We need a small enclosed electric three-wheeler for courier fleets. One courier drives it through the city all day in any weather, with the parcels on board. It also needs a connected brain, so that the fleet office can see where each one is, slow it down or shut it off, and the driver gets help when backing up. It has to pass as EU class L2e-U: 45 km/h and at most 270 kg without the traction batteries. Plan on 2,200 W of motor power and 51.2 V packs.

It carries a 100 kg driver plus 125 kg of parcels, at least 350 litres of them, and the courier should reach them from the kerb. I want 150 km from a charge, full again in 14 hours from a household socket. Fully loaded it must hold a long 7% hill, pull up a short 12% garage ramp, and stop at half a g with nothing sliding into the driver. Keep it under 2.5 m long, 1.3 m wide (1.5 m over the mirrors) and 1.9 m high, and let it turn round in an 8 m street. The fleets already stock 120/70-12 tyres, so use those all round. Their mechanics must be able to change a scraped lower panel or a dead battery with hand tools.

We'll build about 200 a year. It's a mid-priced product: not the cheapest, but a fleet buyer does the sums. We're a small vehicle shop that welds its own frames. At this volume we can't pay for press tools, or for moulds the size of a door.

---

I start with the laden mass, because hills, brakes and frame all hang on it. My working kerb mass is 315 kg. A rough sum of the pieces with a full set of batteries comes nearer 362 kg, so I size everything for 362 + 225 = 587 kg. With 1.5% rolling resistance, a 7% hill asks 403 + 86 = 489 N at the road and a 12% ramp asks 777 N. A half-g stop puts 0.5 × 587 × 9.81 = 2,880 N on the tyres.

**Where the people, parcels and batteries go**

The parcels sit just ahead of the rear axle and the driver ahead of them. On a 1,650 mm wheelbase that puts about 175 of the 225 kg payload on the rear. Two front wheels and one rear would corner more safely, but one tyre would then carry all of that. So there is one wheel in front and two behind, on a 1,030 mm track. The price is less margin against tipping in a braked corner, which has to be measured. The rear wheels must move out, and wings, arms and springs with them, to a track of at most 1,180 mm (1.3 m less a 120 mm tyre); how far has to be worked out from the laden centre of gravity.

150 km needs three 84 Ah packs, 99 kg in all. My first idea is to put them under the cargo deck. The electrics tray there is 580 mm square with about 218 mm of height. A pack standing is 301 mm high, and lying down it still needs 206 mm, where the deck's middle cross member leaves 178 mm. Raising the deck would cost volume and lift the heaviest things on board. So the packs stand side by side on the floor, and an aluminium box over them carries the seat.

One long door on each side serves driver and cargo alike: it runs from about 0.96 m ahead of the rear axle to behind the cargo guard. A separate tailgate would add hinges, a latch and a seal, and the courier would have to walk round into traffic.

**A cage that needs no press tools**

A pressed or self-supporting plastic body is out at 200 a year. Two steel hoops, 50 × 30 × 2 mm, are each bent from tube and butt-welded under the door. Each rings a door and a fixed quarter panel. Sawn box tube, 30 to 60 mm wide, joins them, with laser-cut plates at the joints. Nearly all of it is S235. The roof bow, which carries the belt reel, and the doors' waist rails are S355.

The rear arms load this frame hard. Each wheel runs 130 mm outside its spring, so 3.5 kN at full bump twists the arm by about 460 N·m. The pivot cross takes that as bending, at about 140 MPa.

The large panels are 3 mm ABS, vacuum-formed on cheap tools and trimmed on the router. ABS grows far more than steel in the sun, so the doors and most upper panels lie on 3 mm elastic adhesive. Fairings, sills and rear wings are what city traffic hits, so those are screwed to tabs. Warmed by 40 °C, a sill outgrows the frame by about 1 mm between its end screws, which have 0.25 mm of play each way, so the outer holes of these panels must become slots. Moulds are kept for small pieces: spoiler, mudguard, mirror shells, handles, intake duct and lamp housings.

**Driving the rear wheels**

One motor with a differential would keep weight off the wheels, but it needs a reducer and two jointed shafts. And at 14 km/h it would hardly pull harder: 2,200 W there is about 565 N through any gearbox. Two direct-drive hub motors give 65 N·m each for good up to that speed, which is 2 × 65 / 0.2365 = 550 N. For 30 s they give 110 N·m each, or 930 N. I take the hub motors and accept about 8 kg of stator and magnets in each wheel.

The motor sits on a hollow axle, and its leads run through the 14 mm bore. At full bump the axle bends at the arm's boss: 3.5 kN × 90 mm on a 25 mm section is about 230 MPa before cornering adds to it, so it is tempered 42CrMo4. Each trailing arm has a coil-over at 36 N/mm. The payload sinks the wheel about 16 mm of its 46 mm upward travel.

**One front wheel, and what braking does to it**

The fork has bought 35 mm legs and 70 mm of travel. Its two springs give 1,030 N at rest and 4,460 N at the stop. I estimate 3,850 N for a laden half-g stop on the front brake alone.

The legs are held in one lower clamp only, which leaves room for nose and dashboard. All the braking moment therefore goes up the stem: about 1.1 kN·m at the lower bearing, or some 490 MPa in the 28 mm neck above it. S355 would yield there, so the stem is also tempered 42CrMo4. It turns in taper roller bearings. A 60 × 60 × 3 down tube carries the head at about 100 MPa.

With 35° of lock and the head leaning back 25°, the wheel steers about 32° at the road. The handlebar stands on a bent neck that passes under the display. At full lock its bend swings about 140 mm sideways over the driver's knees, so their room must be tried on a mock-up with a tall driver.

**Holding the parcels back**

The lower deck carries 95 kg and a shelf 30 kg. A bent 20 × 20 × 2 guard with wire mesh stands between them and the driver. At half a g its legs see about 144 MPa if the shelf gives no help. They would yield near 0.8 g, so this is a guard for hard braking and no crash barrier. In a crash the parcels would hit the driver, so its top must be tied to the roof bow and both worked out for that load, the bow with the belt's pull added.

**Wiring and the brain**

Controllers, fuses, contactor, converter, charger and computer sit in the drained tray, with the cargo deck as its lid. The computer has the modem and satellite receiver, and reaches the motor controllers by CAN through the body board. That is how the office slows a vehicle. Key, stop button and charging plug lie in series with the contactor's coil, and each cuts the drive. The brakes are hydraulic and need no power. Two range sensors and a camera look backward; the front camera only records. Motor leads have slack at the arm pivots, and the front brake hose follows steering and fork.

**Building and mending it**

The frame is welded in a jig, powder-coated and waxed inside. Then come fork, rear arms, electrics, cabin, panels, prebuilt doors, and last the back panel, roof, windscreen and rear wheels. To change a pack, the mechanic undoes four knobs, lifts off the seat box and pulls the pack off its plug. A pack weighs 33 kg and has one grip; it must get a second, so that two people can lift it. A rear wing has three screws, the tail lamp's lead and a sealant joint to cut and renew. A headlamp is changed whole once the fairing is off.

**Check against the brief**

- Size: met. 2.26 m long, 1.15 m over the rear tyres, about 1.35 m over the mirrors, 1.66 m high and about 1.72 m with the roof hatch open.
- Turning: met by geometry, about 7.0 m over the mirrors.
- Cargo volume: missed on the deck itself. Its 0.41 m² times the 0.81 m up to the guard's top is 330 litres, against 350. The larger bed must bring the rest.
- Reach from the kerb: met through either door above the slanting hoop, missed at deck height. There the rear 60% of the deck's side lies behind the hoop, and only about 0.2 m is free ahead of it. That and the larger bed that the class asks for need a side hatch behind each hoop.
- Tyres: met, 120/70-12 on all three wheels.
- Payload: not shown yet. The sums above are for single peak loads. Fatigue at welds, drilled holes and the stem's neck, and cornering on the axle, must be worked out; then the whole frame is to be tested.
- Hills: the force is met on paper, 550 N against 489 N and 930 N against 777 N. The ramp must take less than 30 s. The long hill puts about 220 W of copper loss into each closed hub, so the motors' heat is to be tested.
- 45 km/h: to be tested. 2,200 W leaves 176 N at that speed, and I estimate 170 N of drag.
- Range: to be tested. Three packs hold 12.9 kWh, or 86 Wh/km over 150 km. Steady 45 km/h needs about 59 Wh/km at 80% efficiency; stops and the heater share the rest.
- Charging: 252 Ah at 21 A is 12 hours. Met, with two hours for balancing.
- Half-g stop: brakes and guard are to be tested. Holding everything back is missed for small parcels: the mesh's openings are 77 mm wide, so those need a box. A clear sheet must cover the mesh and close the gaps beside and above the guard; the mesh stays, to hold heavy parcels.
- 270 kg without packs: to be weighed. My working mass gives 216 kg, but the rough sum gives 263 kg, which leaves almost nothing for additions.
- Hand-tool repairs: met for fairings, sills, rear wings, rear bumper and packs; missed for the chin under the grille, which is bonded. Like the bonded upper panels, it must be cut free. Screws must hold the chin to the grille instead.
- Locating, remote slowing, shutdown and help when backing up: the hardware is there; the software is to be tested.
- Class L2e-U: missed on the loading bed. The cargo deck is only 514 × 796 mm, or 0.41 m², and the class asks for more than 0.3 × length × width of the vehicle, here 0.78 m². The bed must reach further back and, behind the hoops, out over the wheels: a vehicle at the full 2.5 × 1.3 m needs 0.98 m², which takes a new rear layout. The class also wants room for a 600 mm cube, so the shelf, now 490 mm above the deck, must go up. The rest, beyond speed and mass, is to be tested.
- Any weather: to be tested, with seals, wiper and heater.
- Cost: not costed.

One more weak spot: the rear tyres stand about 50 mm outside the wings. The new wings must cover them, and spray then needs a wet-road test.

I haven't drawn these changes into the model that follows. All of them hold up its release; beyond 7 kg in all, they need savings elsewhere.

design.py (build123d, millimetres) builds the pieces and their assembly, and ends with product, the parts list, where each made piece names the folder of its shop programs. Its other words: bodies: what moves as one, the first standing still; joins: how the copies of a body hold; joints: a tree, each at 0 in the pose drawn; stops: copies that meet at the end of a range; loops: pins that close a linkage; followers: pushed along until they touch; rolls: how it runs on the floor; springs: their two ends; cables: drawn only; order: each copy with the way it comes from, and how far; show: about six seconds of the product at work; along: threaded on before the wire is fixed; carries: the load of its use; yearly: how many are made in a year; spec: the ratings, loads, sizes and flows of such a product; drives: what moves each axis; tools: tool points with their payload. Part 1 of 6:

FILE: design.py
"""X runs forward from the rear axle, y to the driver's left, z up from the road."""

import math
from bisect import bisect
from collections import namedtuple
from functools import cache

from build123d import *


Tube = namedtuple("Tube", "w h wall length start end", defaults=((0, 0), (0, 0)))  # box section along x; each end's mitre and bevel
Bore = namedtuple("Bore", "at along d depth kind", defaults=("plain",))  # a drilled hole: plain, tapped or reamed
Fold = namedtuple("Fold", "base legs thick length notches", defaults=((),))  # a sheet along y: its flat base, the legs that stand up at its -x and +x edge, and their notches (from, to, height)

PITCH = {4: 0.7, 5: 0.8, 6: 1, 8: 1.25, 10: 1.5, 12: 1.5}  # M12 has the wheel bolts' fine thread

# Running gear
WHEELBASE, TRACK = 1650, 1030
TYRE_R, TYRE_W, BEAD_R, LIP_R, RIM_W = 236.5, 120, 152.5, 169, 89  # 120/70-12 on a 3.50 x 12 rim

# Side hoops. The side frame has x forward, v up along the hoop and w out of it.
TUMBLE, HOOP_Y = 5, 515
HOOP_W, HOOP_T, HOOP_WALL, HOOP_EDGE = 50, 30, 2, 4
HOOP = [(348, 341, 190), (1079, 341, 200), (1420, 891, 380), (1180, 1324, 700), (775, 1613, 200), (-85, 1613, 290), (-140, 1067, 220)]  # corners of the centre line: x, v, bend radius

# Panels
SKIN, SEAM = 3, 1.5  # wall as formed; each edge stands back from its seam by so much
DOOR_INSET, DOOR_SEAM_X, DOOR_GAP, DOOR_JOG = 13, 960, 5, (20, 425, 460)
DOOR_RIM_W, DOOR_FLAT_W, DOOR_ROLL, DOOR_BELLY = 22, 48, 48, 20
DOOR_SEAL, SEAM_SEAL, SEALANT = (8, (5.5, 14), 37, 13.5), (-6.5, 10, 3.1, 0.6), 3  # width, heights, slant and inset; from and to about the seam, thickness, squeeze; the joint round the inner sheets
MAIN_WINDOW = [(316, 1150, 14), (884, 1094, 14), (884, 1448, 20), (756, 1542, 120), (316, 1542, 20)]  # x, v, corner radius
REAR_WINDOW = [(2, 1180, 20), (266, 1152, 14), (266, 1542, 20), (-22, 1542, 220), (-53, 1244, 30)]
QUARTER_WINDOW = [(976, 1066, 8), (1290, 1060, 8), (1156, 1300, 660), (976, 1430, 8)]

# Waterlines: z, then (x, y) from the centre line round to the side. A place on them is (s, z); s counts these points.
NOSE = [
    (212, (1452, 0), (1442, 100), (1412, 204), (1322, 338), (1105, 438), (980, 446)),
    (243, (1470, 0), (1460, 107), (1431, 217), (1342, 363), (1108, 477), (980, 486)),
    (290, (1481, 0), (1471, 110), (1443, 222), (1355, 372), (1112, 489), (980, 499)),
    (400, (1508, 0), (1498, 110), (1468, 222), (1400, 365), (1160, 487), (1040, 500)),
    (540, (1610, 0), (1600, 105), (1568, 215), (1488, 355), (1245, 476), (1130, 492)),
    (630, (1705, 0), (1696, 95), (1660, 190), (1545, 345), (1300, 468), (1190, 488)),
    (720, (1745, 0), (1738, 92), (1716, 175), (1580, 332), (1352, 460), (1250, 484)),
    (800, (1741, 0), (1732, 100), (1704, 188), (1582, 335), (1385, 452), (1290, 482)),
    (860, (1706, 0), (1694, 112), (1660, 218), (1552, 345), (1390, 446), (1300, 480)),
    (930, (1640, 0), (1627, 130), (1588, 255), (1502, 362), (1385, 441), (1300, 478)),
    (1000, (1556, 0), (1543, 145), (1500, 285), (1442, 370), (1366, 435), (1290, 476)),
    (1070, (1452, 0), (1440, 160), (1394, 305), (1362, 378), (1330, 429), (1265, 472)),
    (1110, (1386, 0), (1376, 165), (1330, 312), (1312, 380), (1300, 426), (1245, 470)),
]
TAIL = [
    (214, (-372, 0), (-366, 200), (-335, 365), (-240, 456), (-60, 470), (150, 470), (380, 460)),
    (245, (-376, 0), (-370, 200), (-340, 375), (-244, 474), (-60, 492), (150, 494), (380, 491)),
    (300, (-378, 0), (-372, 200), (-342, 378), (-245, 478), (-60, 496), (150, 498), (380, 498)),
    (450, (-362, 0), (-356, 195), (-322, 365), (-228, 463), (-60, 484), (150, 485), (380, 485)),
    (560, (-335, 0), (-328, 190), (-292, 355), (-198, 452), (-50, 477), (150, 476), (380, 475)),
    (700, (-322, 0), (-315, 188), (-278, 348), (-186, 444), (-45, 467), (150, 463), (380, 463)),
    (775, (-312, 0), (-305, 186), (-268, 343), (-178, 437), (-42, 460), (150, 457), (380, 456)),
    (825, (-272, 0), (-265, 180), (-232, 330), (-152, 424), (-36, 450), (150, 452), (380, 452)),
]
BACK = [
    (790, (-280, 0), (-273, 178), (-239, 331), (-157, 427), (-36, 452), (90, 455)),
    (950, (-272, 0), (-264, 168), (-231, 318), (-156, 415), (-45, 440), (90, 441)),
    (1100, (-262, 0), (-254, 160), (-222, 308), (-156, 408), (-50, 436), (90, 440)),
    (1300, (-226, 0), (-219, 155), (-192, 298), (-135, 392), (-40, 420), (90, 424)),
    (1420, (-190, 0), (-184, 150), (-160, 290), (-114, 382), (-25, 410), (90, 414)),
    (1500, (-140, 0), (-130, 150), (-105, 286), (-74, 376), (5, 404), (110, 408)),
    (1570, (-62, 0), (-53, 150), (-28, 282), (-4, 370), (60, 398), (150, 402)),
]
# Roof and windscreen: x and z on the centre line, x and z beside the hoop. A place on them is (y, k); k counts these rows.
CANOPY = [(1508, 990, 1375, 985), (1448, 1085, 1330, 1085), (1325, 1238, 1243, 1238), (1195, 1375, 1132, 1365), (1045, 1495, 995, 1475), (898, 1586, 870, 1565), (762, 1640, 745, 1622),
          (600, 1650, 600, 1626), (400, 1650, 400, 1626), (205, 1647, 205, 1626), (60, 1625, 70, 1604), (-75, 1562, -45, 1538), (-140, 1500, -100, 1470)]
ARCH_Z, ARCH_R, FLARE_R, FLARE_OUT = 250, 276, 345, 48
GRILLE_SKEW = 20  # it lies askew on its blank, which leaves room to screw that down
BELT_Z, SILL_LOW_Z, SILL_X = 815, 230, (335, 1110)
SILL_RIDGE = (303, 28, 6)  # its top, the height over which it swells, and how far; it runs on along the fairing
FAIRING_SCREW, FAIRING_STAY_D = (-2.12, 375), 10  # beside the front wheel
HOOD_RIDGE, HOOD_CREASE, FLANK_CREASE = 12, (2.1, 7), (745, 4)
VENTS, VENT_S, VENT_DEEP = [(415, 510), (515, 602)], (3.04, 3.67), 14  # z from and to; s from and to
SCREEN_K, ROOF_K, HATCH = (0.9, 4.8), (4.84, 11.5), (560, 420, 60)  # rows of the canopy; the hatch's width, length and corner
GLASS, PANE, BOND = 4, 3.2, 0.2  # windscreen and hatch; the toughened panes
BEAD, BEAD_W, HATCH_RIM, HATCH_OPEN = 4, 12, 5, 8  # fixed glass lies on a polyurethane bead, which gives as the plastic grows in the sun
COWL_Z, NOSE_BELT_Z, TAIL_LOW_Z = 1066, 938, 315
# Seams on the nose's right side, as places (s, z)
LAMP_TIP, LAMP_BROW, LAMP_HEEL, GRILLE_TOP, GRILLE_LOW, CHIN_LOW = (-3.55, 934), (-2.05, 858), (-3.08, 781), (-1.87, 810), (-1.9, 736), (-1.35, 632)
LAMP_TOP, LAMP_FOOT, LAMP_BACK = [(-3.2, 938), (-2.66, 906)], [(-2.5, 757)], [(-3.35, 850)]
LAMP_WINDOW = [(-120, 56, 6), (-45, -52, 20), (72, -84, 80), (162, -97, 6), (112, -18, 20), (5, 22, 60)]  # in the lamp's own frame
WHEEL_WAY = [(-1.75, 614), (-1.98, 575), (-2.02, 510), (-2.0, 400), (-2.0, 300)]
GRILLE_Z, CHIN_Z, GRILLE_BARS, CHIN_SLOT = (800, 719), 628, (8, 38, 9), (56, -60, 84, 16)  # bars: count, pitch, height; slot: y, height, length, width
# Mudguard, ahead of the steering axis and up it: x, half width, height of the shoulder, height of the crown
MUDGUARD = [(-40, 123, 256, 292), (28, 123, 245, 305), (90, 123, 210, 301), (160, 120, 150, 272), (220, 103, 89, 217), (270, 74, 32, 146), (305, 49, -10, 72), (330, 34, -40, 10)]
MUDGUARD_SIDE, MUDGUARD_DRAFT = [(-4, 240, 10), (23, 21, 25), (100, -7, 35), (129, 159, 28), (350, 42, 0), (350, 340, 0), (86, 340, 0), (63, 240, 8)], 1.5
MUDGUARD_LEDGE, REFLECTOR = 7, (30, 135, 44)  # the crown stands in from the cheeks by so much; the reflector's place, ahead of the leg and up it, and its size
# Mirror: along its length, half its height, its depth, the rise of its middle
MIRROR = [(-122, 4, 5, -14), (-108, 30, 36, -10), (-72, 56, 66, -3), (-20, 69, 82, 0), (35, 65, 76, 3), (82, 46, 54, 8), (112, 22, 28, 10), (128, 4, 5, 11)]
MIRROR_NECK, MIRROR_SWEEP, MIRROR_FOOT, MIRROR_BACK, NECK_D = (1266, 1040, 138), 30, (-24, 88, 24), 8, 36  # the neck's end in the side frame, and in the shell's own
STALK_X, STALK_SCREWS, STALK_T, STALK_EDGE, MIRROR_FOLD = 1228, 30, 40, 2.5, (-5, 86)
MIRROR_SPRING = (5.2, 10, 1.6)  # it presses with 160 N, and the neck holds 0.4 N m against the wind's 0.08
MIRROR_GLASS, MIRROR_BALL, MIRROR_AIM, MIRROR_TILT = (160, 92), (12, 24, 15), (-11, -12), 4  # the ball: size, depth in the shell, height over its foot; the glass is set up and out for the driver's eye
SPOILER_X, SPOILER_Z, SPOILER_W, SPOILER_CROWN, SPOILER_LEAN, SPOILER_R = (106, -212), (1486, 1638.4), 596, 14, 17, 26
BACK_WINDOW, HATCH_AT = (520, 330, 50, 0, 70), -150
GASKET_T, PANE_LAP, GASKET_LIP = 4, 12, 10
LAMP_DEEP, LAMP_WALL, PROJECTOR_D, PROJECTOR_NECK = 50, 2.5, 50, 24
LAMP_POT = [(82, 79, 10), (-38, 43, 14), (-66, -49, 80), (-79, -125, 10), (10, -96, 20), (50, -17, 60)]  # seen from ahead, up and out from the dipped beam
LAMP_PODS, POD_D, BEAM_DIP = [(1478, -305, 835), (1536, -248, 812)], 56, 0.6  # floors of the dipped and the main beam's pod; both look straight ahead and 1% down
AIM_PCD, AIM_SPRING = 38, (4.7, 6.3, 10)  # three screws draw each projector against springs, and aim it by 3 degrees each way
LAMP_EARS, LAMP_EAR, LAMP_POST = [(-3.6, 892), (-2.42, 912), (-2.7, 745)], (26, 10.5), (18, 1.2, 8)  # places (s, z); an ear and its hole; a post's foot, its thickness, and the collar
LAMP_GAP, LAMP_RIM, LAMP_SHORT, LAMP_SEAL_T, LENS_BEAD = 3, 9, 0.17, 4, (2, 6)  # the bezel lies so far behind the panels and laps them by its rim, short of the grille
INTAKE = [(1614, 130, 759, 800), (1665, 264, 743, 801), (1760, 269, 738, 803)]  # the duct from grille to heater: x, width, floor and top
INTAKE_WALL, INTAKE_BAFFLE, INTAKE_SEAL = 2, (1680, 760), (5, 5)  # the baffle's x and lower edge; the seal's thickness and width
PLATE_PAD = (-316, 175, 555, 715)  # flat for the number plate: x, half width, from and to
NUMBER_PLATE = (145, 125, 608)  # a moped's: width, height, and its middle over the road
TAIL_PORTS, PORT_D = [(-135, 685), (135, 685), (0, 690), (135, 635)], 20  # two range sensors, camera, charging inlet
TAB, TAB_HOLE, BOND_PAD = (35, 30, 6), 23, (18, 3)  # a tab's length, width and thickness; its hole from the welded end
TAB_BEVELS = {"Tab A": 4, "Tab B": 15, "Tab C": 27, "Tab D": 37}
HATCH_CAPS = (440, 280)

# Chassis: box tube
RAIL, RAIL_WALL, BOW, BOW_WALL, RAIL_Y = 40, 2, 30, 1.5, 385
FLOOR_Z, DECK_Z, SHELF_Z, SHEET = 255, 600, 1095, 1
CROSS_X, DECK_CROSS_X, FOOT_X = (420, 880, 1110), (-128, 140, 420), (520, 930)
CAP_T, CAP_BACK, DRAIN_D, DRAIN_END = 2, 1, 6, 25  # welded end caps stand back from the tube's sides; cavity wax is sprayed in by the drains after coating
SPINE, SPINE_X, SPINE_SLOPE, KNEE_SIZE, KNEE_Z = 60, 1088, 58, 50, 570
FOOT_GUSSET = (990, 130, 3)  # from this x on the backbone to so far up the down tube; thickness
ROOF_BOW_X, ROOF_BOW_Z, LINK_X, STAY_Y, BUMPER_STAY_Y, BUMPER_SCREW_Y = 365, 1601, 190, 330, 110, 55
HEADER_X, HEADER_Z, HEADER_SLOPE, CAMERA_Y = 855, 1542, 35, 220  # the bow behind the windscreen's top, ahead of the driver's head
LIGHT_TUBE, FENCE_Y, FENCE_TOP, FENCE_R, MESH = (20, 20, 2), 360, 1410, 60, (80, 3)  # the guard between cargo and driver; its mesh's pitch and wire
DECK_SCREW_X, SHELF_SCREW_Y, PILOT, RIVET_NUT = (-50, 160, 370), 250, 3.9, (5, 7, 12)
DECK_T, SHELF_T = 2.5, 3
TRAY_Z, HOSE_HOLE, LOOM_Y, LOOM_Z, SOCKET_Z, SOCKET_D = 380, (60, 50), 342, (290, 330), 490, 24
NOSE_Z, NOSE_HOLE, NOTCH_Z, HORN_AT = 700, (1445, -175), 566, 200  # the horn's place up the toe board
TRAY_SIZE, TRAY_T, TRAY_DRAINS, SEAT_BOX = 580, 1.5, (550, 540), Fold(649, (307, 307), 2, 405)
TAIL_HOLE_X, TAIL_HOLE_Y, TAIL_HOLE_Z = -200, 50, 520
BELT_ANCHOR, ANCHOR_PROUD, ANCHOR_Z = (20, 51), 8, 500  # a sleeve through its tube, welded to both walls
REEL_Y, REEL_DROP, WEBBING = -280, 105, (47, 1.2)  # the reel hangs on the roof bow, over the right shoulder
PARKING_X, PARKING_RISE, PARKING_SLOPE, PARKING_PULL, PARKING_SCREWS, PARKING_HOLE = 1010, 32, 72, 30, (100, 36), (930, 70)
SEAT_SCREWS, SEAT_LUG, SEAT_LUG_SCREWS = (300, 600), (180, 48, 8), (140, 34)  # the lug's screws: apart, and over the floor
PACK, PACK_PITCH, PACK_LEAD, BEARER_Y = (403, 206, 301), 211, 5, (104, 318)
PACK_GUIDE = (300, 16, 4)  # guides and seat lugs leave each pack 0.5 a side, and its plug floats by 1.5
PACK_PAD, PACK_PAD_X = (15, 560, 6), 110  # two sponge strips under the lid, squeezed by a third, hold each pack down with about 200 N
PACK_STOP = [(0, 0, 0), (26, 0, 0), (26, 7, 3), (5, 25, 3), (0, 19, 3)]  # forward and up
GROMMET = (22, 25, 30)  # bore, hole, flange

# Steering head and fork. Heights run along the steering axis from the axle.
RAKE, FORK_OFFSET, LEG_Y, LOCK = 25, 35, 90, 35
FORK_TRAVEL, STANCHION_D, SLIDER_D, SLIDER_TOP = 70, 35, 44, 270  # the springs' preload carries the empty vehicle
YOKE_H, YOKE_T, HEAD_H, HEAD_LONG, HEAD_D = 385, 40, 430, 150, 60
YOKE = [(-32, 42, 25), (11, 95, 20), (11, 128, 4), (59, 128, 4)]  # its left half
PINCH_Y, PINCH_SLIT, GUSSET_T, HEEL_X = 117, 2, 4, -49.35  # the yoke meets a gusset's heel at full lock
GUSSET = [(8, 445, 3), (8, 572, 3), (-22, 572, 10), (-152, 487, 6), (-126, 447, 6), (-72, 403, 6), (HEEL_X, 403, 3), (HEEL_X, 445, 10)]
STEM_D, COLUMN_H, COLUMN, COLUMN_SCREWS = 22, 613, (54, 34, 52), [(18, 13), (18, 39)]  # the clamp on the stem: length, width, height; its pinch screws, ahead and up
STEM_KEY, STEM_KEY_SEAT = (6, 6, 32), (7.5, 254)  # DIN 6885 key; the radius of its seat, and its middle
SWAN_D, SWAN_WALL, SWAN_R, SWAN_FOOT, SWAN_RUNS, SWAN_BEND = 32, 3, 64, (-36, 618), (112, 220, 158), 76  # the swan neck passes under the display, and holds the bar above the driver's knees
BAR_D, BAR_WALL, LEVER_PULL, THROTTLE_TURN = 22, 2.5, 18, 70
BAR = [(0, 60, 55), (-35, 295, 0)]  # left half of the handlebar: x, y, bend radius
FORK_SPRING = dict(wire=6, outer=30, active_coils=39, fitted_length=352, free_length=373)  # the pair gives 1030 N at rest and 4460 N at the stop; a laden stop at 0.5 g on the front brake alone asks 3850
STANCHION_BORE, CAP_THREAD = 30.4, 32
GUARD_SCREWS, FRONT_CALIPER, FRONT_DISC, DISC_T, DISC_Y = [(28, 55), (28, 185)], 150, (220, 124), 4, 52
CARRIER_D, CARRIER_T, CARRIER_PCD, DISC_PCD = 156, 8, 64, 140
CALIPER, CALIPER_CHEEKS, CALIPER_SLOT = (88, 124, 68), (20, 34), (112, 4.8)  # inner and outer radius, and width; claw side and piston side; the slot's radius and width
CALIPER_EARS, CALIPER_EAR, CALIPER_LIFT, FORK_LUG_T = (98, 47, 19), (20, 12), 23, 10  # an ear's place, width and thickness; lifted so far the caliper is off the disc, and still clear of the rim
VALVE = (8, 28, 35)  # a tyre's valve: size, length, lean

# Rear corners. Places across count outward from the centre plane.
PIVOT_X, ARM_RANGE, SLEEVE_Y = 355, (-2.5, 7.5), (295, 415)
LUG_T, PIVOT_LUG_T, TORQUE_T = 6, 8, 10
DAMPER_X, DAMPER_LONG, DAMPER_EYE, SPRING_SEAT = -80, 290, 22, (62, 260)
REAR_SPRING = dict(wire=9, outer=64, active_coils=11, fitted_length=SPRING_SEAT[1] - SPRING_SEAT[0], free_length=220)
ROTOR_Y, ROTOR_D, ROTOR_PCD, RIM_FACE, WHEEL_PCD, REAR_DISC, REAR_DISC_PCD, REAR_CALIPER = (462, 517), 264, 253, 530, 100, (190, 58.2), 78, 55
REAR_DISC_Y, MOTOR_CABLE, LEAD_HOLE = 430, 12.5, (6.5, 473, 30)  # a lead's hole in the axle's collar: size, place, slant
STATOR_R, STATOR_STACK, MAGNET, RING_WALL, COVER_T = (89, 117.3), (472, 507), (4, 16, 0.7), 5, 4  # a magnet's thickness, width and air gap
CIRCLIP, WAVE_WASHER = (46.5, 55, 2, 2.15), (20.3, 27.5, 1.5)  # DIN 472 for a 52 bore, and its groove's width. It locates the wheel by the inboard bearing; the outboard one slides on the axle
WHEEL_BOLT = (12, 31, 14, 22)  # M12 x 1.5 on a 60 degree cone: size, length, the wheel's hole, the cone's mouth
AXLE_FLATS, AXLE_BORE, KEY, KEY_SEAT = (20.2, 356, 366), 14, (8, 7, 22), (11, 491)  # DIN 6885 key; the radius of its seat, and its middle
CALIPER_PLATE = [(-30, 28, 15), (-98, 18, 15), (-98, -18, 15), (-20, -28, 20), (76, -26, 6)]  # without its fork
TORQUE_PLATE = [(-98, -18, 15), (-20, -28, 20), (70, -26, 6), (70, 26, 6), (-20, 28, 20), (-98, 18, 15)]

# Turned pieces as (radius, place along the axis)
HEAD_TUBE = [(27.475, 0.5), (28, 0), (29.5, 0), (30, 0.5), (30, 149.5), (29.5, 150), (24, 150), (23.475, 149.5), (23.475, 137), (22, 137), (22, 15), (27.475, 15)]  # in life its seats are reamed after welding
STEM = [(0, -12), (18.5, -12), (19, -11.5), (19, 0), (15.025, 0), (15.025, 39), (15.01, 40), (15.01, 61), (14, 63), (14, 176), (12.49, 179), (12.49, 197), (12, 198), (12, 228), (10.99, 228), (10.99, 279), (10, 280), (0, 280)]
FORK_CAP = [(0, -20), (15, -20), (16, -19), (16, -3), (14.8, -3), (14.8, 0), (18.5, 0), (18.5, 3.5), (18, 4), (12, 4), (12, 13), (11, 14), (0, 14)]
FRONT_AXLE = [(0, -124), (6, -124), (7, -123), (7, -98), (7.48, -97), (7.48, 97), (7, 98), (7, 123), (6, 124), (0, 124)]
MOTOR_AXLE = [(AXLE_BORE / 2, 325), (9, 325), (10, 326), (10, 356), (12, 356), (12.485, 357), (12.485, 445), (12.505, 446), (12.505, 462), (16.5, 462), (19, 464), (19, 478), (15.015, 478), (15.015, 504), (14, 505), (14, 508.5), (9.99, 508.5), (9.99, 523), (9.5, 524), (AXLE_BORE / 2, 524)]
INNER_COVER = [(23.5, 428.5), (24, 428), (28.5, 428), (29, 428.5), (29, 432), (47.5, 432), (48, 432.5), (48, 450), (56, 458), (131.5, 458), (132, 458.5), (132, 462), (121.97, 462), (121.97, 463.7), (121.67, 464), (34, 464), (32, 467), (26.5, 467), (25.99, 466.5), (25.99, 447), (23.5, 447)]
OUTER_COVER = [(0, 528), (19, 528), (19, 524), (23.49, 524), (23.49, 509.5), (24, 509), (30, 509), (30, 500), (60, 500), (62, 515), (121.67, 515), (121.97, 515.3), (121.97, 517), (132, 517), (132, 520.5), (131.5, 521), (70, 521), (63, 530), (27, 530), (27, 535.5), (26.5, 536), (0, 536)]
PIVOT_BUSH = [(10.1, 0.5), (10.5, 0), (19, 0), (19, 3), (14.04, 3), (14.04, 32), (13.5, 33), (10.5, 33), (10.1, 32.5)]
# Plain sleeves: bore, outside, length
PIVOT_SLEEVE, PIVOT_TUBE, AXLE_BOSS, SEAL_SLEEVE, EYE_SPACER, SPRING_RING = (28, 40, 120), (12.4, 20, 126.4), (25, 40, 60), (25.1, 32, 22), (10.2, 20, 8.9), (36, 65, 10)
HUB_TUBE, WHEEL_SPACER = (15.2, 21, 58), (15.2, 21, 36)

# Doors' insides, in the side frame
DOOR_TUBE, DOOR_WALL, WAIST_V, UPRIGHT_X, UPRIGHT_V, MULLION_X, MULLION_TOP = 20, 2, 1020, 928, (465, 1400), 291, 1525
WAIST = (30, 40, 1.5)  # high, deep, wall; in S355 it bears 3.2 kN at the driver's shoulder before it yields
DOOR_BEAD, DOOR_BEAD_FROM, LINER_T = 3, 175, 1.5  # the skin lies on a polyurethane bead, so thick where it is flat; on the waist rail it starts ahead of the handle
DOOR_BOW_INSET, DOOR_BOW_R, DOOR_BOW_ENDS = 63, 60, (510, 1046)  # the bow follows the hoop, 50 inside the skin's edge; its front bend; the heights of its ends
DOOR_RIB = [(485, 0, 0), (812, 0, 0), (812, 4.5, 0), (752, 20, 80), (595, 20, 500), (485, 12.5, 0)]  # up and out: it fills the belly over the upright
HINGE_X, HINGE_W, HINGE_V, HINGE_T, DOOR_OPEN, POST_X, POST_V = 1000, 28, (560, 1005), 10, 70, 1035, (350, 1030)
POST_TIE = (870, 1372)  # the post ends below the driver's view of the mirror; a tie at this height runs to this x on the hoop
LEAF_W, LEAF_REACH, STOP_PIN, STOP_R = 22, 84, (10, 22), 40
HINGE_WASHER, HINGE_SPRING = 1.5, 4.5  # the springs press with 1700 N, and the friction of both hinges, 6.7 N m, holds the open door against its 1.9
HANDLE_X, HANDLE, HANDLE_SLOPE = (18, 158), (212, 28, 12, 20), 3  # the handle: length, width, height, room behind it
BUTTON_X, BUTTON_D, BUTTON_PROUD, BUTTON_STROKE = 0, 14, 8, 7  # the latch's locking push button, in the handle's end
LATCH, LATCH_SCREWS, LATCH_ARM = (20, 42, 78, -24), [(k * 31, w) for k in (-1, 1) for w in (10, -15)], (24, -7)  # the case: from and to off the hoop, length along it, inner edge; the release arm's width and top
CLAW, CLAW_AT, CLAW_T, CLAW_TURN = [(-8, -13, 7), (21, -13, 5), (21, -5.3, 1), (10, -5.3, 4), (10, 5.3, 4), (26, 5.3, 1), (26, 11, 3), (-8, 11, 7)], (28.5, -16), 5, 52  # about its pivot
STRIKER, STRIKER_PIN, STRIKER_PLATE, STRIKER_SCREWS = (62, 26, 3), (10, 16, 30), (62, 22, 8), (40, 12)  # its pin: size, head, height; its holes, apart and across, let it be set by 2 each way
RELEASE_X, RELEASE_SCREWS, RELEASE_PIVOT, RELEASE_PULL = 570, (-28, 228), 14, 35  # the inside handle, beside the seat
FINGER_DISH = (95, 55, 2.5)  # behind the handle: x, radius, depth

# Dashboard and electrics
DASH_AT, DASH_TILT, DISPLAY, VESA, COWL_V = (1225, 0, 1000), 38, (450, 270, 28), 100, 100
KEY_AT, STOP_AT, HEAT_AT, TABLET_AT, DISPLAY_PLUG, CAMERA_LEAD = (-310, 45), (-290, -75), (-350, -20), (315, -10), (130, 0), (-368, 62)
HEATER, HEATER_X, JUNCTION, WASHER, TOE_UNITS = (200, 120, 100), 1550, (200, 90, 50), (200, 90, 60), (465, 220)  # the heater stands in the nose; the other two high on the toe board, so far up and out
DUCT_X, DUCT_LEAN, DUCT_D, DEMISTER, DEMISTER_SCREW = 1525, 24, 46, (220, 322, 240, 14), 38  # the nozzle: from and to along the duct, and its mouth
WIPER_AT, WIPER_PARK, WIPER_SWEEP, WIPER_HUB, WIPER_KNEE, WIPER_BLADE = (-280, -110), 10, 80, 215, (24, 0, 6), [(240, -12.2), (440, -2.1), (640, 53.4)]  # blade: radius, drop; in life it rocks and bends to the glass
# Units in the tray: length, width, height, and x, y of each
CONTROLLER, COMBINER, CONTACTOR = (190, 120, 56, [(280, -200), (280, 200)]), (60, 170, 46, [(345, 0)]), (60, 56, 72, [(225, 0)])
CONVERTER, CHARGER, BACKUP, COMPUTER = (130, 76, 42, [(10, -232)]), (190, 120, 68, [(5, 215)]), (150, 66, 96, [(10, 105)]), (130, 90, 40, [(10, -135)])
EARTHS = [(-92, 52), (-92, -188)]  # the mains earth and the 12 V rail have a screw each
ANTENNA, ANTENNA_Y = (36, 80, 14), 150  # on top of the roof bow, with only the plastic roof over it
CASE, BOARD, BOARD_HOLES, BOARD_Z = (126, 96, 40, [(10, -15)]), (110, 80, 1.6), (100, 70), 8


# ---------------------------------------------------------------- Ways of drawing

def sin(a):
    return math.sin(math.radians(a))


def cos(a):
    return math.cos(math.radians(a))


def tan(a):
    return math.tan(math.radians(a))


SIDE = Plane((0, -HOOP_Y, 0), (1, 0, 0), (0, -cos(TUMBLE), sin(TUMBLE)))


def hoop_y(z, w=0):
    """Half the width of the cage at the height z, w outside the hoops' middle."""
    return HOOP_Y - z * tan(TUMBLE) + w / cos(TUMBLE)


def other(v):
    x, y, z = v
    return Vector(x, -y, z)


def left(place, across="y"):
    """The place on the left that answers to one on the right, for a piece that is mirrored, or symmetric, across its own x, y or z."""
    p = Plane(place) if isinstance(place, Location) else place
    return Plane(other(p.origin), other(p.x_dir) * (-1 if across == "x" else 1), other(p.z_dir) * (-1 if across == "z" else 1)).location


def both(place, across="y"):
    return [place if isinstance(place, Location) else place.location, left(place, across)]


def mirrored(part):
    with BuildPart() as p:
        add(mirror(part, Plane.XZ, mode=Mode.PRIVATE))
    return p.part


def rounded(corners):
    """A face from corners (x, y, radius)."""
    with BuildSketch() as s:
        Polygon(*[c[:2] for c in corners], align=None)
        for x, y, r in corners:
            if r:
                fillet(s.vertices().sort_by_distance((x, y, 0))[0], r)
    return s.sketch.face() if s.sketch.face().normal_at().Z > 0 else -s.sketch.face()


def grown(face, by):
    return Face(face.outer_wire().offset_2d(by)) if by else face


def within(edges, gap, cove=7):
    """The face that stands back by gap from a ring of curves. Inside corners are rounded, to leave room for the router."""
    turn = math.copysign(1, sum((e @ t).cross(e @ (t + 0.25)).Z for e in edges for t in (0, 0.25, 0.5, 0.75)))
    inward = lambda way: Vector(-way.Y, way.X) * turn
    corners = []
    for a, b in zip(edges[-1:] + edges, edges):
        u, v = a % 1, b % 0
        mitre = b @ 0 + inward(u + v) * gap / (1 + u.dot(v))
        reach = (max(-gap, 0) if u.cross(v).Z * turn > 0 else cove) * tan(u.get_angle(v) / 2) * (u.get_angle(v) > 8)
        corners.append((mitre - u * reach, mitre + v * reach, u))
    ring = [Edge.make_tangent_arc(start, way, end) for start, end, way in corners if start != end]
    for e, (_, start, _), (end, _, _) in zip(edges, corners, corners[1:] + corners[:1]):
        ring.append(Edge.make_spline([start, *[e @ t + inward(e % t) * gap for t in steps(0, 1, 1 + int(e.length / 20))[1:-1]], end], tangents=[e % 0, e % 1], scale=False))
    face = Face(Wire(ring))
    return face if face.normal_at().Z > 0 else -face


@cache
def bends(corners):
    """For each corner of a convex ring: the bend's centre and radius, and the outward normals before and after it."""
    ways = [Vector(b[0] - a[0], b[1] - a[1]).normalized() for a, b in zip(corners, corners[1:] + corners[:1])]
    out = []
    for (x, y, r), a, b in zip(corners, ways[-1:] + ways, ways):
        n, m = (a.Y, -a.X), (b.Y, -b.X)
        k = r / (1 + a.dot(b))
        out.append((x - k * (n[0] + m[0]), y - k * (n[1] + m[1]), r, n, m))
    return out


def off_hoop(x, v):
    """How far a point of the side frame lies outside the hoop's centre line."""
    far = []
    for cx, cy, r, n, m in bends(tuple(HOOP)):
        dx, dy = x - cx, v - cy
        far.append(dx * m[0] + dy * m[1] - r)
        if n[0] * dy - n[1] * dx > 0 > m[0] * dy - m[1] * dx:
            far.append(math.hypot(dx, dy) - r)
    return max(far)


def hoop_face(out=0):
    return rounded([(cx + (r + out) * (n[0] + m[0]) / (1 + n[0] * m[0] + n[1] * m[1]), cy + (r + out) * (n[1] + m[1]) / (1 + n[0] * m[0] + n[1] * m[1]), r + out) for cx, cy, r, n, m in bends(tuple(HOOP))])


def curve(knots, rows, at):
    """A smooth curve through rows of numbers, one row at each knot."""
    k = min(max(bisect(knots, at) - 1, 0), len(knots) - 2)
    lo, hi, h = max(k - 1, 0), min(k + 2, len(knots) - 1), knots[k + 1] - knots[k]
    t, u, v = (at - knots[k]) / h, h / (knots[k + 1] - knots[lo]), h / (knots[hi] - knots[k])
    return [b + t * t * (3 - 2 * t) * (c - b) + t * (1 - t) ** 2 * u * (c - a) + t * t * (t - 1) * v * (d - b) for a, b, c, d in zip(rows[lo], rows[k], rows[k + 1], rows[hi])]


def ease(t):
    t = min(max(t, 0), 1)
    return t * t * (3 - 2 * t)


def waterline(rows, s, z):
    """x and y on a body drawn in waterlines; s below zero is the right side."""
    flat = curve([r[0] for r in rows], [sum(r[1:], ()) for r in rows], z)
    half = list(zip(flat[::2], flat[1::2]))
    return curve(range(1 - len(half), len(half)), [(x, -y) for x, y in half[:0:-1]] + half, s)


def root(f, a, b):
    """Where f changes its sign between a and b."""
    low = f(a) > 0
    for _ in range(24):
        a, b = ((a + b) / 2, b) if (f((a + b) / 2) > 0) == low else (a, (a + b) / 2)
    return a


def steps(a, b, n):
    return [a + (b - a) * k / n for k in range(n + 1)]


# The body's surfaces. Each gives a point for two numbers; the first runs right and the second up, seen from outside.

def sill_ridge(z):
    top, high, out = SILL_RIDGE
    return out * ease((top - z) / high)


def nose(s, z):
    x, y = waterline(NOSE, s, z)
    a = abs(s)
    x += HOOD_RIDGE * (1 - ease(math.hypot(s, 0.08) / 2 + 0.5)) * 2 * ease((z - 620) / 100)
    x -= HOOD_CREASE[1] * ease((a - HOOD_CREASE[0]) / 0.16) * (1 - ease((a - 2.3) / 1.2)) * ease((z - 820) / 60)
    sunk = FLANK_CREASE[1] * ease((z - FLANK_CREASE[0]) / 14) * (1 - ease((z - FLANK_CREASE[0]) / 110)) * ease((a - 2.9) / 0.3)
    for low, high in VENTS:
        sunk += VENT_DEEP * ease((z - low) / 20) * ease((high - z) / 15) * ease((VENT_S[1] - a) / 0.08) * ease((a - VENT_S[0]) / 0.4)
    sunk -= sill_ridge(z) * ease((a - 2.3) / 0.6)
    return x - sunk / 2, y - sunk * math.copysign(1, s), z


def grille(s, z):
    """Sunk between its bars, inside a smooth rim."""
    x, y, _ = nose(s, z)
    count, pitch, high = GRILLE_BARS
    within = ease((GRILLE_Z[0] + 2.9 * s * s - z) / 18) * ease((z - GRILLE_Z[1] - 4.9 * s * s) / 18) * ease(((count + 1) * pitch / 2 - abs(y)) / pitch * 2)
    return x - high * within * cos(180 * y / pitch) ** 2, y, z


def tail(s, z):
    x, y = waterline(TAIL, -s, z)
    flare = (FLARE_OUT + 22 * ease((-x - 80) / 200)) * ease((FLARE_R - math.hypot(x, z - ARCH_Z)) / (FLARE_R - ARCH_R + 12))
    pad_x, half, low, high = PLATE_PAD
    x += (pad_x - x) * ease((half + 70 - abs(y)) / 60) * ease((z - low + 70) / 50) * ease((high + 60 - z) / 40)
    return x, y - math.copysign(flare, s) * ease(abs(s) - 1.5), z


def back(s, z):
    x, y = waterline(BACK, -s, z)
    return x, y, z


def canopy(y, k):
    xc, zc, xe, ze = curve(range(len(CANOPY)), CANOPY, k)
    t = (y / hoop_y(ze, -HOOP_T / 2)) ** 2
    return xc + (xe - xc) * t, y, zc + (ze - zc) * t


def flank(x, z):
    """The sill: it runs from the rear wing's section into the fairing's."""
    rear, front = waterline(TAIL, -5.8, z)[1], waterline(NOSE, -4, z)[1]
    t = ease((x - SILL_X[0]) / (SILL_X[1] - SILL_X[0]))
    ridge = sill_ridge(z) * ease((x - SILL_X[0]) / 120)
    return x, rear + (front - rear) * t - ridge, z


def door(x, v):
    """Door and quarter panel, in the side frame: rolled at the rim, flat round the panes, with a belly below them."""
    d = -off_hoop(x, v) - DOOR_INSET
    roll = 1 - (1 - min(d / DOOR_ROLL, 1)) ** 2 if d > 0 else 2 * 0.4 * math.tanh(d / DOOR_ROLL / 0.4)
    belly = DOOR_BELLY * ease((850 - v) / 120) * ease((v - 250) / 400) * ease((d + 30) / 170)
    dish = FINGER_DISH[2] * ease(2 - 2 * math.hypot(x - FINGER_DISH[0], v - WAIST_V) / FINGER_DISH[1])
    return x, v, DOOR_RIM_W + (DOOR_FLAT_W - DOOR_RIM_W) * roll + belly - dish


def dash(u, v):
    """The dashboard, in the display's frame: flat under the display, with a hood above it and a lip below."""
    return u, v, 40 * ease((v - 140) / 55) * ease((400 - abs(u)) / 220) - DISPLAY[2] - 12 * ease((-120 - v) / 50)


def touch(surface, a, b, deep=0):
    """The plane that touches a surface at (a, b), so deep below it; its z points outward."""
    e = 0.002
    along = Vector(surface(a + e, b)) - Vector(surface(a - e, b))
    up = along.cross(Vector(surface(a, b + e)) - Vector(surface(a, b - e))).normalized()
    return Plane(Vector(surface(a, b)) - up * deep, along, up)


def below(surface, a, b, deep):
    e = 0.002
    p, q, r = surface(a, b), surface(a + e, b), surface(a, b + e)
    u, v = [j - i for i, j in zip(p, q)], [j - i for i, j in zip(p, r)]
    n = (u[1] * v[2] - u[2] * v[1], u[2] * v[0] - u[0] * v[2], u[0] * v[1] - u[1] * v[0])
    return tuple(i - deep * j / math.hypot(*n) for i, j in zip(p, n))


class Patch:
    """A part of one of the body's surfaces, between given sections across and up, in a frame whose z is the way it leaves its tool."""

    def __init__(self, surface, across, up, frame):
        self.surface, self.across, self.up, self.frame = surface, across, up, frame

    @cache
    def face(self, deep):
        rows = [Wire([Edge.make_spline([Vector(below(self.surface, a, b, deep)) for a in self.across], parameters=self.across)]) for b in self.up]
        return Shell.make_loft(rows).face().transform_shape(self.frame.forward_transform)

    def slab(self, outer, inner):
        a, b = self.face(outer), self.face(inner)
        return Solid(Shell([a, b, *(Face.make_surface_from_curves(e, f) for e, f in zip(a.edges(), b.edges()))]))

    def outline(self, seams, deep=SKIN, gap=SEAM):
        """The face that the seams enclose, seen along z. Each seam is a run of places (a, b) that starts where the last one ends."""
        edges = []
        for seam, after in zip(seams, seams[1:] + seams[:1]):
            run = [*seam, after[0]]
            places = [p for i in range(len(run) - 1) for p in (run[i], curve(range(len(run)), run, i + 0.5))] + run[-1:]
            points = [self.frame.to_local_coords(Vector(below(self.surface, a, b, deep))) for a, b in places]
            edges.append(Edge.make_spline([Vector(p.X, p.Y) for p in points]))
        return within(edges, gap)


def cut_from(patch, outline, outer=0, inner=SKIN):
    """The part of a patch that lies within the outline, from one depth to another."""
    with BuildPart() as p:
        with BuildSketch(Plane.XY.offset(-600)):
            add(outline)
        extrude(amount=1200, dir=(0, 0, 1))
        add(patch.slab(outer, inner), mode=Mode.INTERSECT)
    return p.part


def seen(origin, pull, x_dir):
    pull = Vector(pull).normalized()
    return Plane(origin, Vector(x_dir) - pull * pull.dot(Vector(x_dir)), pull)


def meets_hoop(surface, z, a, b, gap=1):
    """The place at the height z where a surface runs into the right hoop, between a and b."""
    def off(s):
        p = SIDE.to_local_coords(Vector(below(surface, s, z, SKIN)))
        return max(off_hoop(p.X, p.Y) - HOOP_W / 2, -p.Z - HOOP_T / 2) - gap
    return root(off, a, b), z


def across(places):
    """The same places on the other side, in the order in which an outline runs on."""
    return [(-a, b) for a, b in places[::-1]]


def pierced(face, *holes):
    with BuildSketch() as s:
        add(face)
        add(holes, mode=Mode.SUBTRACT)
    return s.sketch.face()


def pad(width, height, corner, x=0, y=0):
    with BuildSketch() as s:
        with Locations((x, y)):
            RectangleRounded(width, height, corner)
    return s.sketch.face()


def disc(d, x=0, y=0):
    with BuildSketch() as s:
        with Locations((x, y)):
            Circle(d / 2)
    return s.sketch.face()


def polar(r, angle):
    return r * cos(angle), r * sin(angle)


def circle_of(count, pcd, start=0):
    return [polar(pcd / 2, start + 360 * k / count) for k in range(count)]


def grid_of(x, y):
    return [(a * x / 2, b * y / 2) for a in (-1, 1) for b in (-1, 1)]


def core(d):
    """The drill for a thread."""
    return round(d - PITCH[d] + 0.01, 1)


def bored(part, bores):
    with BuildPart() as p:
        add(part)
        for b in bores:
            for d, depth in [(b.d, b.depth), *([(core(b.d), b.depth + 2 * PITCH[b.d])] if b.kind == "tapped" else [])]:
                with BuildSketch(Plane(b.at, z_dir=b.along)):
                    Circle(d / 2)
                extrude(amount=depth, mode=Mode.SUBTRACT)
    return p.part


def flat(face, thick, bores=()):
    """A plate about z = 0."""
    with BuildPart() as p:
        with BuildSketch(Plane.XY.offset(-thick / 2)):
            add(face)
        extrude(amount=thick, dir=(0, 0, 1))
    return bored(p.part, bores)


def through(points, d, thick, kind="plain"):
    """Holes through a plate or tube that lies about z = 0."""
    return [Bore((x, y, thick / 2), (0, 0, -1), d, thick + 3, kind) for x, y in points]


def box_section(w, h, wall, corner=None):
    corner = corner or 2 * wall
    return pierced(pad(w, h, corner), pad(w - 2 * wall, h - 2 * wall, corner - wall))


def sawn(tube, bores=()):
    with BuildPart() as p:
        with BuildSketch(Plane.YZ):
            add(box_section(*tube[:3]))
        extrude(amount=tube.length / 2 + 60, both=True)
        for way, (mitre, bevel) in ((-1, tube.start), (1, tube.end)):
            split(bisect_by=Plane((way * tube.length / 2, 0, 0), z_dir=Vector(-1, tan(mitre), tan(bevel)) * way))
    return bored(p.part, bores)


def bent(corners, section):
    """A tube bent in the plane z = 0 through corners (x, y, radius)."""
    with BuildPart() as p:
        with BuildLine() as path:
            FilletPolyline(*[c[:2] for c in corners], radius=[c[2] for c in corners[1:-1]])
        start, heading = Vector(corners[0][:2]), Vector(corners[1][:2]) - Vector(corners[0][:2])
        with BuildSketch(Plane(start, Vector(0, 0, 1).cross(heading), heading)):
            add(section)
        sweep(path=path.line)
    return p.part


def folded(fold, bores=()):
    """The base lies on z = 0, and bends have one thickness inside."""
    half, t, (a, b) = fold.base / 2, fold.thick, fold.legs
    outside = [(-half, a, 0), (-half, 0, 2 * t), (half, 0, 2 * t), (half, b, 0)]
    inside = [(half - t, b, 0), (half - t, t, t), (t - half, t, t), (t - half, a, 0)]
    with BuildPart() as p:
        with BuildSketch(Plane.XZ):
            add(rounded(outside + inside))
        extrude(amount=fold.length / 2, both=True)
        for start, end, height in fold.notches:
            add(block(-fold.base, fold.base, start, end, height, max(a, b)), mode=Mode.SUBTRACT)
    return bored(p.part, bores)


def turned(profile, bores=()):
    with BuildPart() as p:
        with BuildSketch(Plane.XZ):
            Polygon(*profile, align=None)
        revolve(axis=Axis.Z)
    return bored(p.part, bores)


def sleeve(bore, outside, length, z=0, edge=0.5):
    """The profile of a plain ring with its edges broken."""
    a, b = bore / 2, outside / 2
    return [(a, z + edge), (a + edge, z), (b - edge, z), (b, z + edge), (b, z + length - edge), (b - edge, z + length), (a + edge, z + length), (a, z + length - edge)]


def block(x0, x1, y0, y1, z0, z1, corner=0):
    with BuildPart() as p:
        with BuildSketch(Plane.XY.offset(z0)):
            add(rounded([(x0, y0, corner), (x1, y0, corner), (x1, y1, corner), (x0, y1, corner)]))
        extrude(amount=z1 - z0, dir=(0, 0, 1))
    return p.part


def rod(at, along, d, length):
    with BuildPart() as p:
        with BuildSketch(Plane(at, z_dir=along)):
            Circle(d / 2)
        extrude(amount=length)
    return p.part


def joined(*parts, less=()):
    with BuildPart() as p:
        for part in parts:
            add(part)
        for part in less:
            add(part, mode=Mode.SUBTRACT)
    return p.part


def lying(at, along, up=(0, 0, 1)):
    return Plane(at, along, up).location


def facing(at, way):
    return Plane(at, z_dir=way).location


def at(part, places):
    return [place * part for place in places]


X, Y, Z, FLIP = Vector(1, 0, 0), Vector(0, 1, 0), Vector(0, 0, 1), Rot(180, 0, 0)
HEAD = Plane((WHEELBASE - FORK_OFFSET * cos(RAKE), 0, TYRE_R - FORK_OFFSET * sin(RAKE)), (cos(RAKE), 0, sin(RAKE)), (-sin(RAKE), 0, cos(RAKE)))
FRONT = Plane((WHEELBASE, 0, TYRE_R), X, -Y)
HUB = Plane((0, 0, TYRE_R), X, -Y)  # the right rear corner: x forward, y up, z outward
DASH = Plane(DASH_AT, -Y, (-sin(DASH_TILT), 0, cos(DASH_TILT)))
DUCT = Plane((DUCT_X, 0, NOSE_Z + SHEET + HEATER[2]), Y, (-sin(DUCT_LEAN), 0, cos(DUCT_LEAN)))


# ---------------------------------------------------------------- Body panels: vacuum-formed ABS, trimmed on the router

DOOR_SKIN = Patch(door, steps(-150, 980, 62), steps(325, 1630, 72), Plane.XY)
QUARTER_SKIN = Patch(door, steps(915, 1375, 28), steps(325, 1510, 66), Plane.XY)
HOOD = Patch(nose, steps(-4.3, 4.3, 108), steps(780, 1095, 12), seen((1550, 0, 930), (0.68, 0, 0.73), (0, 1, 0)))
FAIRING = Patch(nose, steps(-4.5, -1.1, 80), steps(214, 965, 88), seen((1450, -370, 600), (0.6, -0.78, -0.15), (1, 1, 0)))
BEAK = Patch(nose, steps(-2.3, 2.3, 40), steps(605, 840, 14), seen((1740, 0, 720), (1, 0, -0.1), (0, 1, 0)))
GRILLE = Patch(grille, steps(-2.15, 2.15, 110), steps(690, 835, 36), Plane(BEAK.frame.location * Rot(0, 0, GRILLE_SKEW)))
LAMP = Patch(nose, steps(-3.9, -1.45, 36), steps(700, 985, 22), seen((1580, -290, 850), (0.72, -0.6, 0.35), (1, 1.2, 0)))
SILL = Patch(flank, steps(315, 1130, 28), steps(214, 400, 20), seen((720, -495, 280), (0, -1, -0.25), (1, 0, 0)))
WING = Patch(tail, steps(1.8, 5.95, 56), steps(215, 835, 44), seen((0, -480, 520), (-0.2, -1, 0.12), (1, 0, 0)))
BUMPER = Patch(tail, steps(-2.2, 2.2, 44), steps(295, 835, 40), seen((-330, 0, 560), (-1, 0, 0.2), (0, -1, 0)))
PILLAR = Patch(back, steps(2.3, 4.8, 16), steps(795, 1100, 8), seen((-100, -440, 930), (-0.3, -1, 0.1), (1, 0, 0)))
BACK_SKIN = Patch(back, steps(-3.3, 3.3, 34), steps(795, 1570, 24), seen((-240, 0, 1180), (-1, 0, 0.3), (0, -1, 0)))
SCREEN = Patch(canopy, steps(-430, 430, 10), steps(0.4, 5.3, 20), seen((1200, 0, 1350), (0.68, 0, 0.73), (0, 1, 0)))
ROOF = Patch(canopy, steps(-400, 400, 10), steps(4.6, 12, 30), seen((430, 0, 1640), (-0.05, 0, 1), (0, 1, 0)))
DASH_SKIN = Patch(dash, steps(-440, 440, 22), steps(-185, 210, 32), Plane.XY)


def on_tail(x, z):
    return root(lambda s: tail(s, z)[0] - x, 1.5, 6), z


def off_tube(point):
    """How far a point lies from the right hoop's tube."""
    p = SIDE.to_local_coords(Vector(point))
    a, b = abs(off_hoop(p.X, p.Y)) - HOOP_W / 2 + HOOP_EDGE, abs(p.Z) - HOOP_T / 2 + HOOP_EDGE
    return math.hypot(max(a, 0), max(b, 0)) + min(max(a, b), 0) - HOOP_EDGE


Tab = namedtuple("Tab", "kind place seat")

def tab(surface, inside, edge, deep=SKIN, bonded=True):
    """A tab that lies behind a panel and butts against the right hoop, on the line between two places of the panel; and the seat of its screw or pad."""
    length, width, thick = TAB
    line = lambda t: [a + (b - a) * t for a, b in zip(inside, edge)]
    a, b = line(root(lambda t: off_tube(below(surface, *line(t), deep)) - length / 2, 0, 1))
    plane, middle = touch(surface, a, b, deep), -thick / 2 - (BOND_PAD[1] - 0.1) * bonded
    away = lambda p: Vector([off_tube(p + e / 10) - off_tube(p - e / 10) for e in (X, Y, Z)]).normalized()
    plane = seen(plane.origin, plane.z_dir, away(plane.origin))
    for _ in range(3):
        end = root(lambda x: off_tube(plane.from_local_coords((x, 0, middle))) - 1, 0, -length)
        wall = away(plane.from_local_coords((end, 0, middle)))
        plane = seen(plane.origin, plane.z_dir, wall)
    lean = wall.get_angle(plane.z_dir) - 90
    kind = min(TAB_BEVELS, key=lambda k: abs(TAB_BEVELS[k] - abs(lean)))
    slope = math.copysign(tan(TAB_BEVELS[kind]), lean)
    da, db = (2 / (Vector(surface(a + e, b + f)) - Vector(surface(a, b))).length * 0.01 for e, f in ((0.01, 0), (0, 0.01)))
    near = lambda d: [plane.to_local_coords(Vector(below(surface, a + i * da, b + j * db, d))) for i in range(-14, 15) for j in range(-14, 15)]
    if not bonded:
        middle += min(q.Z for q in near(deep) if 0 < q.X - end < length and abs(q.Y) < width / 2 + 1) - 0.05
    end = root(lambda x: min(off_tube(plane.from_local_coords((x + z * slope, y, middle + z))) for y in steps(-width / 2, width / 2, 4) for z in steps(-thick / 2, thick / 2, 4)), 0, -length)
    seat = middle + thick / 2 if bonded else max(q.Z for q in near(deep - SKIN) if math.hypot(q.X - end - TAB_HOLE, q.Y) < 6) + 0.04
    return Tab(kind, plane.location * Pos(end, 0, middle) * Rot(180 * (lean < 0), 0, 0), plane.location * Pos(end + TAB_HOLE, 0, seat))


@cache
def tabs(panel):
    """The tabs behind a panel's right side."""
    edge = lambda k: beside_hoop([k], 0)[0]
    return {
        "fairing": lambda: [tab(nose, (-3.3, z), meets_hoop(nose, z, -3, -4.9), bonded=False) for z in (420, 660, 880)],
        "sill": lambda: [tab(flank, (x, 270), (x, 314), bonded=False) for x in (500, 720, 900)],
        "wing": lambda: [tab(tail, (3.8, z), meets_hoop(tail, z, 3, 6.3), bonded=False) for z in (620, 720)] + [tab(tail, on_tail(310, 290), meets_hoop(tail, 372, 3, 6.3), bonded=False)],
        "bonnet": lambda: [tab(nose, (-3, z), meets_hoop(nose, z, -2.5, -4.6)) for z in (960, 1010)],
        "pillar": lambda: [tab(back, (2.9, z), meets_hoop(back, z, 2.2, 4.9)) for z in (850, 920)],
        "back": lambda: [tab(back, (2, z), meets_hoop(back, z, 1.5, 3.6)) for z in (1170, 1420)],
        "roof": lambda: [tab(canopy, (-280, k), edge(k)) for k in (5.5, 7.6, 10)],
        "screen": lambda: [tab(canopy, (-280, k), edge(k), GLASS + BEAD + SKIN) for k in (1.6, 2.9, 4.4)],
    }[panel]()


def screw_bores(patch, panel):
    seats = [Plane(patch.frame.location.inverse() * t.seat) for t in tabs(panel)]
    return [Bore(tuple(p.origin + p.z_dir), tuple(-p.z_dir), 5.5, 8) for p in seats]


def bores_of(patch, ways):
    """Holes given in the vehicle's frame as (point outside, direction, diameter, depth), in a panel's own."""
    local = patch.frame.to_local_coords
    return [Bore(tuple(local(Vector(p))), tuple(local(Vector(p) + way) - local(Vector(p))), d, depth) for p, way, d, depth in ways]


def mirrored_bores(bores):
    return [b._replace(at=tuple(other(b.at)), along=tuple(other(b.along))) for b in bores]


BUTTON_V = WAIST_V + (sum(HANDLE_X) / 2 - BUTTON_X) * tan(HANDLE_SLOPE)
HANDLE_BORES = [Bore((x, v, DOOR_FLAT_W + 1), (0, 0, -1), d, 8) for x, v, d in [*[(x, WAIST_V, 5) for x in HANDLE_X], (BUTTON_X, BUTTON_V, BUTTON_D + 1)]]
MIRROR_BORES = [Bore((STALK_X + k * STALK_SCREWS / 2, WAIST_V, DOOR_FLAT_W + 1), (0, 0, -1), 5, 8) for k in (-1, 1)]
WIPER_BORES = bores_of(HOOD, [(DASH.from_local_coords((WIPER_AT[0], WIPER_HUB, WIPER_AT[1])), -DASH.y_dir, 17, 45)])
TAIL_LEAD, STAY_SEAT = touch(tail, 2.5, 733), touch(nose, *FAIRING_SCREW)
FAIRING_BORES = screw_bores(FAIRING, "fairing") + bores_of(FAIRING, [(STAY_SEAT.origin + STAY_SEAT.z_dir, -STAY_SEAT.z_dir, 5.5, 8)])
WING_BORES = screw_bores(WING, "wing") + bores_of(WING, [(TAIL_LEAD.origin + TAIL_LEAD.z_dir, -TAIL_LEAD.z_dir, 10, 8)])
BUMPER_BORES = bores_of(BUMPER, [((PLATE_PAD[0] - 1, y, z), X, d, 12) for y, z, d in [*[(k * BUMPER_SCREW_Y, DECK_Z - RAIL / 2, 5.5) for k in (-1, 1)], *[(y, z, PORT_D + 0.5) for y, z in TAIL_PORTS]]])


def side_zone(start, end, inset=DOOR_INSET):
    """What the hoop rings, from so far ahead of the door's seam to so far."""
    jog, low, high = DOOR_JOG
    seam = lambda x: [(x - jog, 0, 0), (x - jog, low, 20), (x, high, 20), (x, 1800, 0)]
    with BuildSketch() as s:
        add(hoop_face(-inset))
        add(rounded(seam(DOOR_SEAM_X + start) + seam(DOOR_SEAM_X + end)[::-1]), mode=Mode.INTERSECT)
    return s.sketch.face()


def along_hoop(surface, a, b, low, high, n=6):
    return [meets_hoop(surface, z, a, b) for z in steps(low, high, n)]


def beside_hoop(rows, gap):
    """Places down the canopy's right edge."""
    return [(gap - hoop_y(curve(range(len(CANOPY)), CANOPY, k)[3], -HOOP_T / 2), k) for k in rows]


def canopy_outline(patch, first, last, inset=SEAM, corner=0):
    edge = beside_hoop(steps(first, last, 6), inset)
    return patch.outline([edge[:-1], [edge[-1], (0, last)], across(edge)[:-1], [across(edge)[-1], (0, first)]], gap=-corner or SEAM)


def door_outline():
    return pierced(side_zone(-DOOR_GAP / 2, -1400), rounded(MAIN_WINDOW), rounded(REAR_WINDOW))


def quarter_outline():
    return pierced(side_zone(DOOR_GAP / 2, 600), rounded(QUARTER_WINDOW))


def hood_outline():
    edge = along_hoop(nose, -2.5, -4.6, COWL_Z, NOSE_BELT_Z, 3)
    right = [edge[:-1], edge[-1:], [LAMP_TIP, *LAMP_TOP], [LAMP_BROW]]
    other_side = [across([GRILLE_TOP]), across([*LAMP_TOP, LAMP_BROW]), across([LAMP_TIP]), across(edge)[:-1]]
    return HOOD.outline([*right, [GRILLE_TOP, (-0.9, 803), (0, GRILLE_Z[0]), (0.9, 803)], *other_side, [(s, COWL_Z) for s in steps(-edge[0][0], edge[0][0], 8)[:-1]]])


def fairing_outline():
    edge = [meets_hoop(nose, z, -3, -4.9) for z in (365, 378, 395, 418, 450, 495, *steps(550, NOSE_BELT_Z, 7))]
    foot = [(root(lambda s: nose(s, z)[0] - SILL_X[1], -3, -5), z) for z in (SILL_LOW_Z, 260, 310)]
    return FAIRING.outline([edge[:-1], edge[-1:], [LAMP_TIP, *LAMP_BACK], [LAMP_HEEL, *LAMP_FOOT], [GRILLE_LOW, (-1.6, 696)], [CHIN_LOW, *WHEEL_WAY], [(s, SILL_LOW_Z) for s in (-2, -2.5, -3, -3.5)], foot])


def chin_outline():
    y, z, length, width = CHIN_SLOT
    face = BEAK.outline([[GRILLE_LOW, (-0.9, 723), (0, GRILLE_Z[1]), (0.9, 723)], across([(-1.6, 696), GRILLE_LOW]), [*across([CHIN_LOW]), (0, CHIN_Z)], [CHIN_LOW, (-1.6, 696)]])
    return pierced(face, *[pad(length, width, 6, side * y, z) for side in (-1, 1)])


def sill_outline():
    top = [(x, root(lambda z: (p := SIDE.to_local_coords(Vector(below(flank, x, z, SKIN)))) and off_hoop(p.X, p.Y) - HOOP_W / 2 - 1, 250, 450)) for x in (SILL_X[0], 365, 400, 440, 490, 560, 720, 870, 940, 990, 1030, 1070, SILL_X[1])]
    return SILL.outline([top[:-1], [top[-1], (SILL_X[1], 280)], [(x, SILL_LOW_Z) for x in steps(SILL_X[1], SILL_X[0], 6)[:-1]], [(SILL_X[0], SILL_LOW_Z), (SILL_X[0], 280)]])


def wing_outline():
    edge = [meets_hoop(tail, z, 3, 6.3) for z in (347, 360, 378, 400, 426, 458, *steps(500, BELT_Z, 6))]
    start, end = math.degrees(math.asin((TAIL_LOW_Z - ARCH_Z) / ARCH_R)), math.degrees(math.asin((SILL_LOW_Z - ARCH_Z) / ARCH_R))
    arch = [on_tail(ARCH_R * cos(a), ARCH_Z + ARCH_R * sin(a)) for a in steps(180 - start, end, 14)]
    return WING.outline([edge[:-1], [(s, BELT_Z) for s in steps(edge[-1][0], 2, 4)[:-1]], [(2, z) for z in (BELT_Z, 770, 700, 560, 440)], [(2, TAIL_LOW_Z)], arch[:-1], arch[-1:], [on_tail(SILL_X[0], z) for z in (SILL_LOW_Z, 260, 290, 320)]])


def bumper_outline():
    edge = [(2, z) for z in (TAIL_LOW_Z, 440, 560, 700, 770, BELT_Z)]
    return BUMPER.outline([edge[:-1], [(s, BELT_Z) for s in (2, 1, 0, -1)], across(edge)[:-1], [(s, TAIL_LOW_Z) for s in (-2, -1, 0, 1)]])


def pillar_outline():
    edge = along_hoop(back, 2.2, 4.9, BELT_Z + 2, 1040, 4)
    return PILLAR.outline([edge[:-1], edge[-1:], [(2.6, 1040), (2.6, 930)], [(2.6, BELT_Z + 2), (3.2, BELT_Z + 2), (3.8, BELT_Z + 2)]])


def back_outline():
    edge = along_hoop(back, 1.5, 3.6, 1040, 1500, 7)
    low = [(2.6, BELT_Z + 2), (2.6, 930), (2.6, 1040)]
    face = BACK_SKIN.outline([low[:-1], low[-1:], edge[:-1], [(s, 1527 - 27 * (back(s, 1510)[1] / back(edge[-1][0], 1510)[1]) ** 2) for s in steps(edge[-1][0], -edge[-1][0], 6)[:-1]], across(edge)[:-1], across(edge)[-1:], across(low)[:-1], [(s, BELT_Z + 2) for s in steps(-2.6, 2.6, 6)[:-1]]])
    return pierced(face, pad(*BACK_WINDOW))


def hatch_opening():
    return pad(HATCH[0] - 60, HATCH[1] - 60, HATCH[2] - 30, 0, HATCH_AT)


def roof_outline():
    return pierced(canopy_outline(ROOF, *ROOF_K), hatch_opening())


def screen_frame_outline():
    return pierced(canopy_outline(SCREEN, SCREEN_K[0] - 0.12, SCREEN_K[1] + 0.14), canopy_outline(SCREEN, SCREEN_K[0] + 0.28, SCREEN_K[1] - 0.27, inset=46, corner=12))


def lamp_outline(gap=SEAM, short=0):
    (s, z), (foot_s, foot_z) = GRILLE_LOW, LAMP_FOOT[0]
    top, low = (GRILLE_TOP[0] - short, GRILLE_TOP[1]), (s - short, z + short * (foot_z - z) / (s - foot_s))
    return LAMP.outline([[LAMP_TIP, *LAMP_TOP], [LAMP_BROW], [top], [low, *LAMP_FOOT[::-1]], [LAMP_HEEL, *LAMP_BACK[::-1]]], gap=gap)


BEZEL_DEEP = 2 * SKIN + LAMP_GAP
EAR_SEATS = [touch(nose, s, z, BEZEL_DEEP) for s, z in LAMP_EARS]
BEZEL_BORES = bores_of(LAMP, [(p.origin + p.z_dir * (SKIN + 1), -p.z_dir, LAMP_EAR[1], 9) for p in EAR_SEATS])
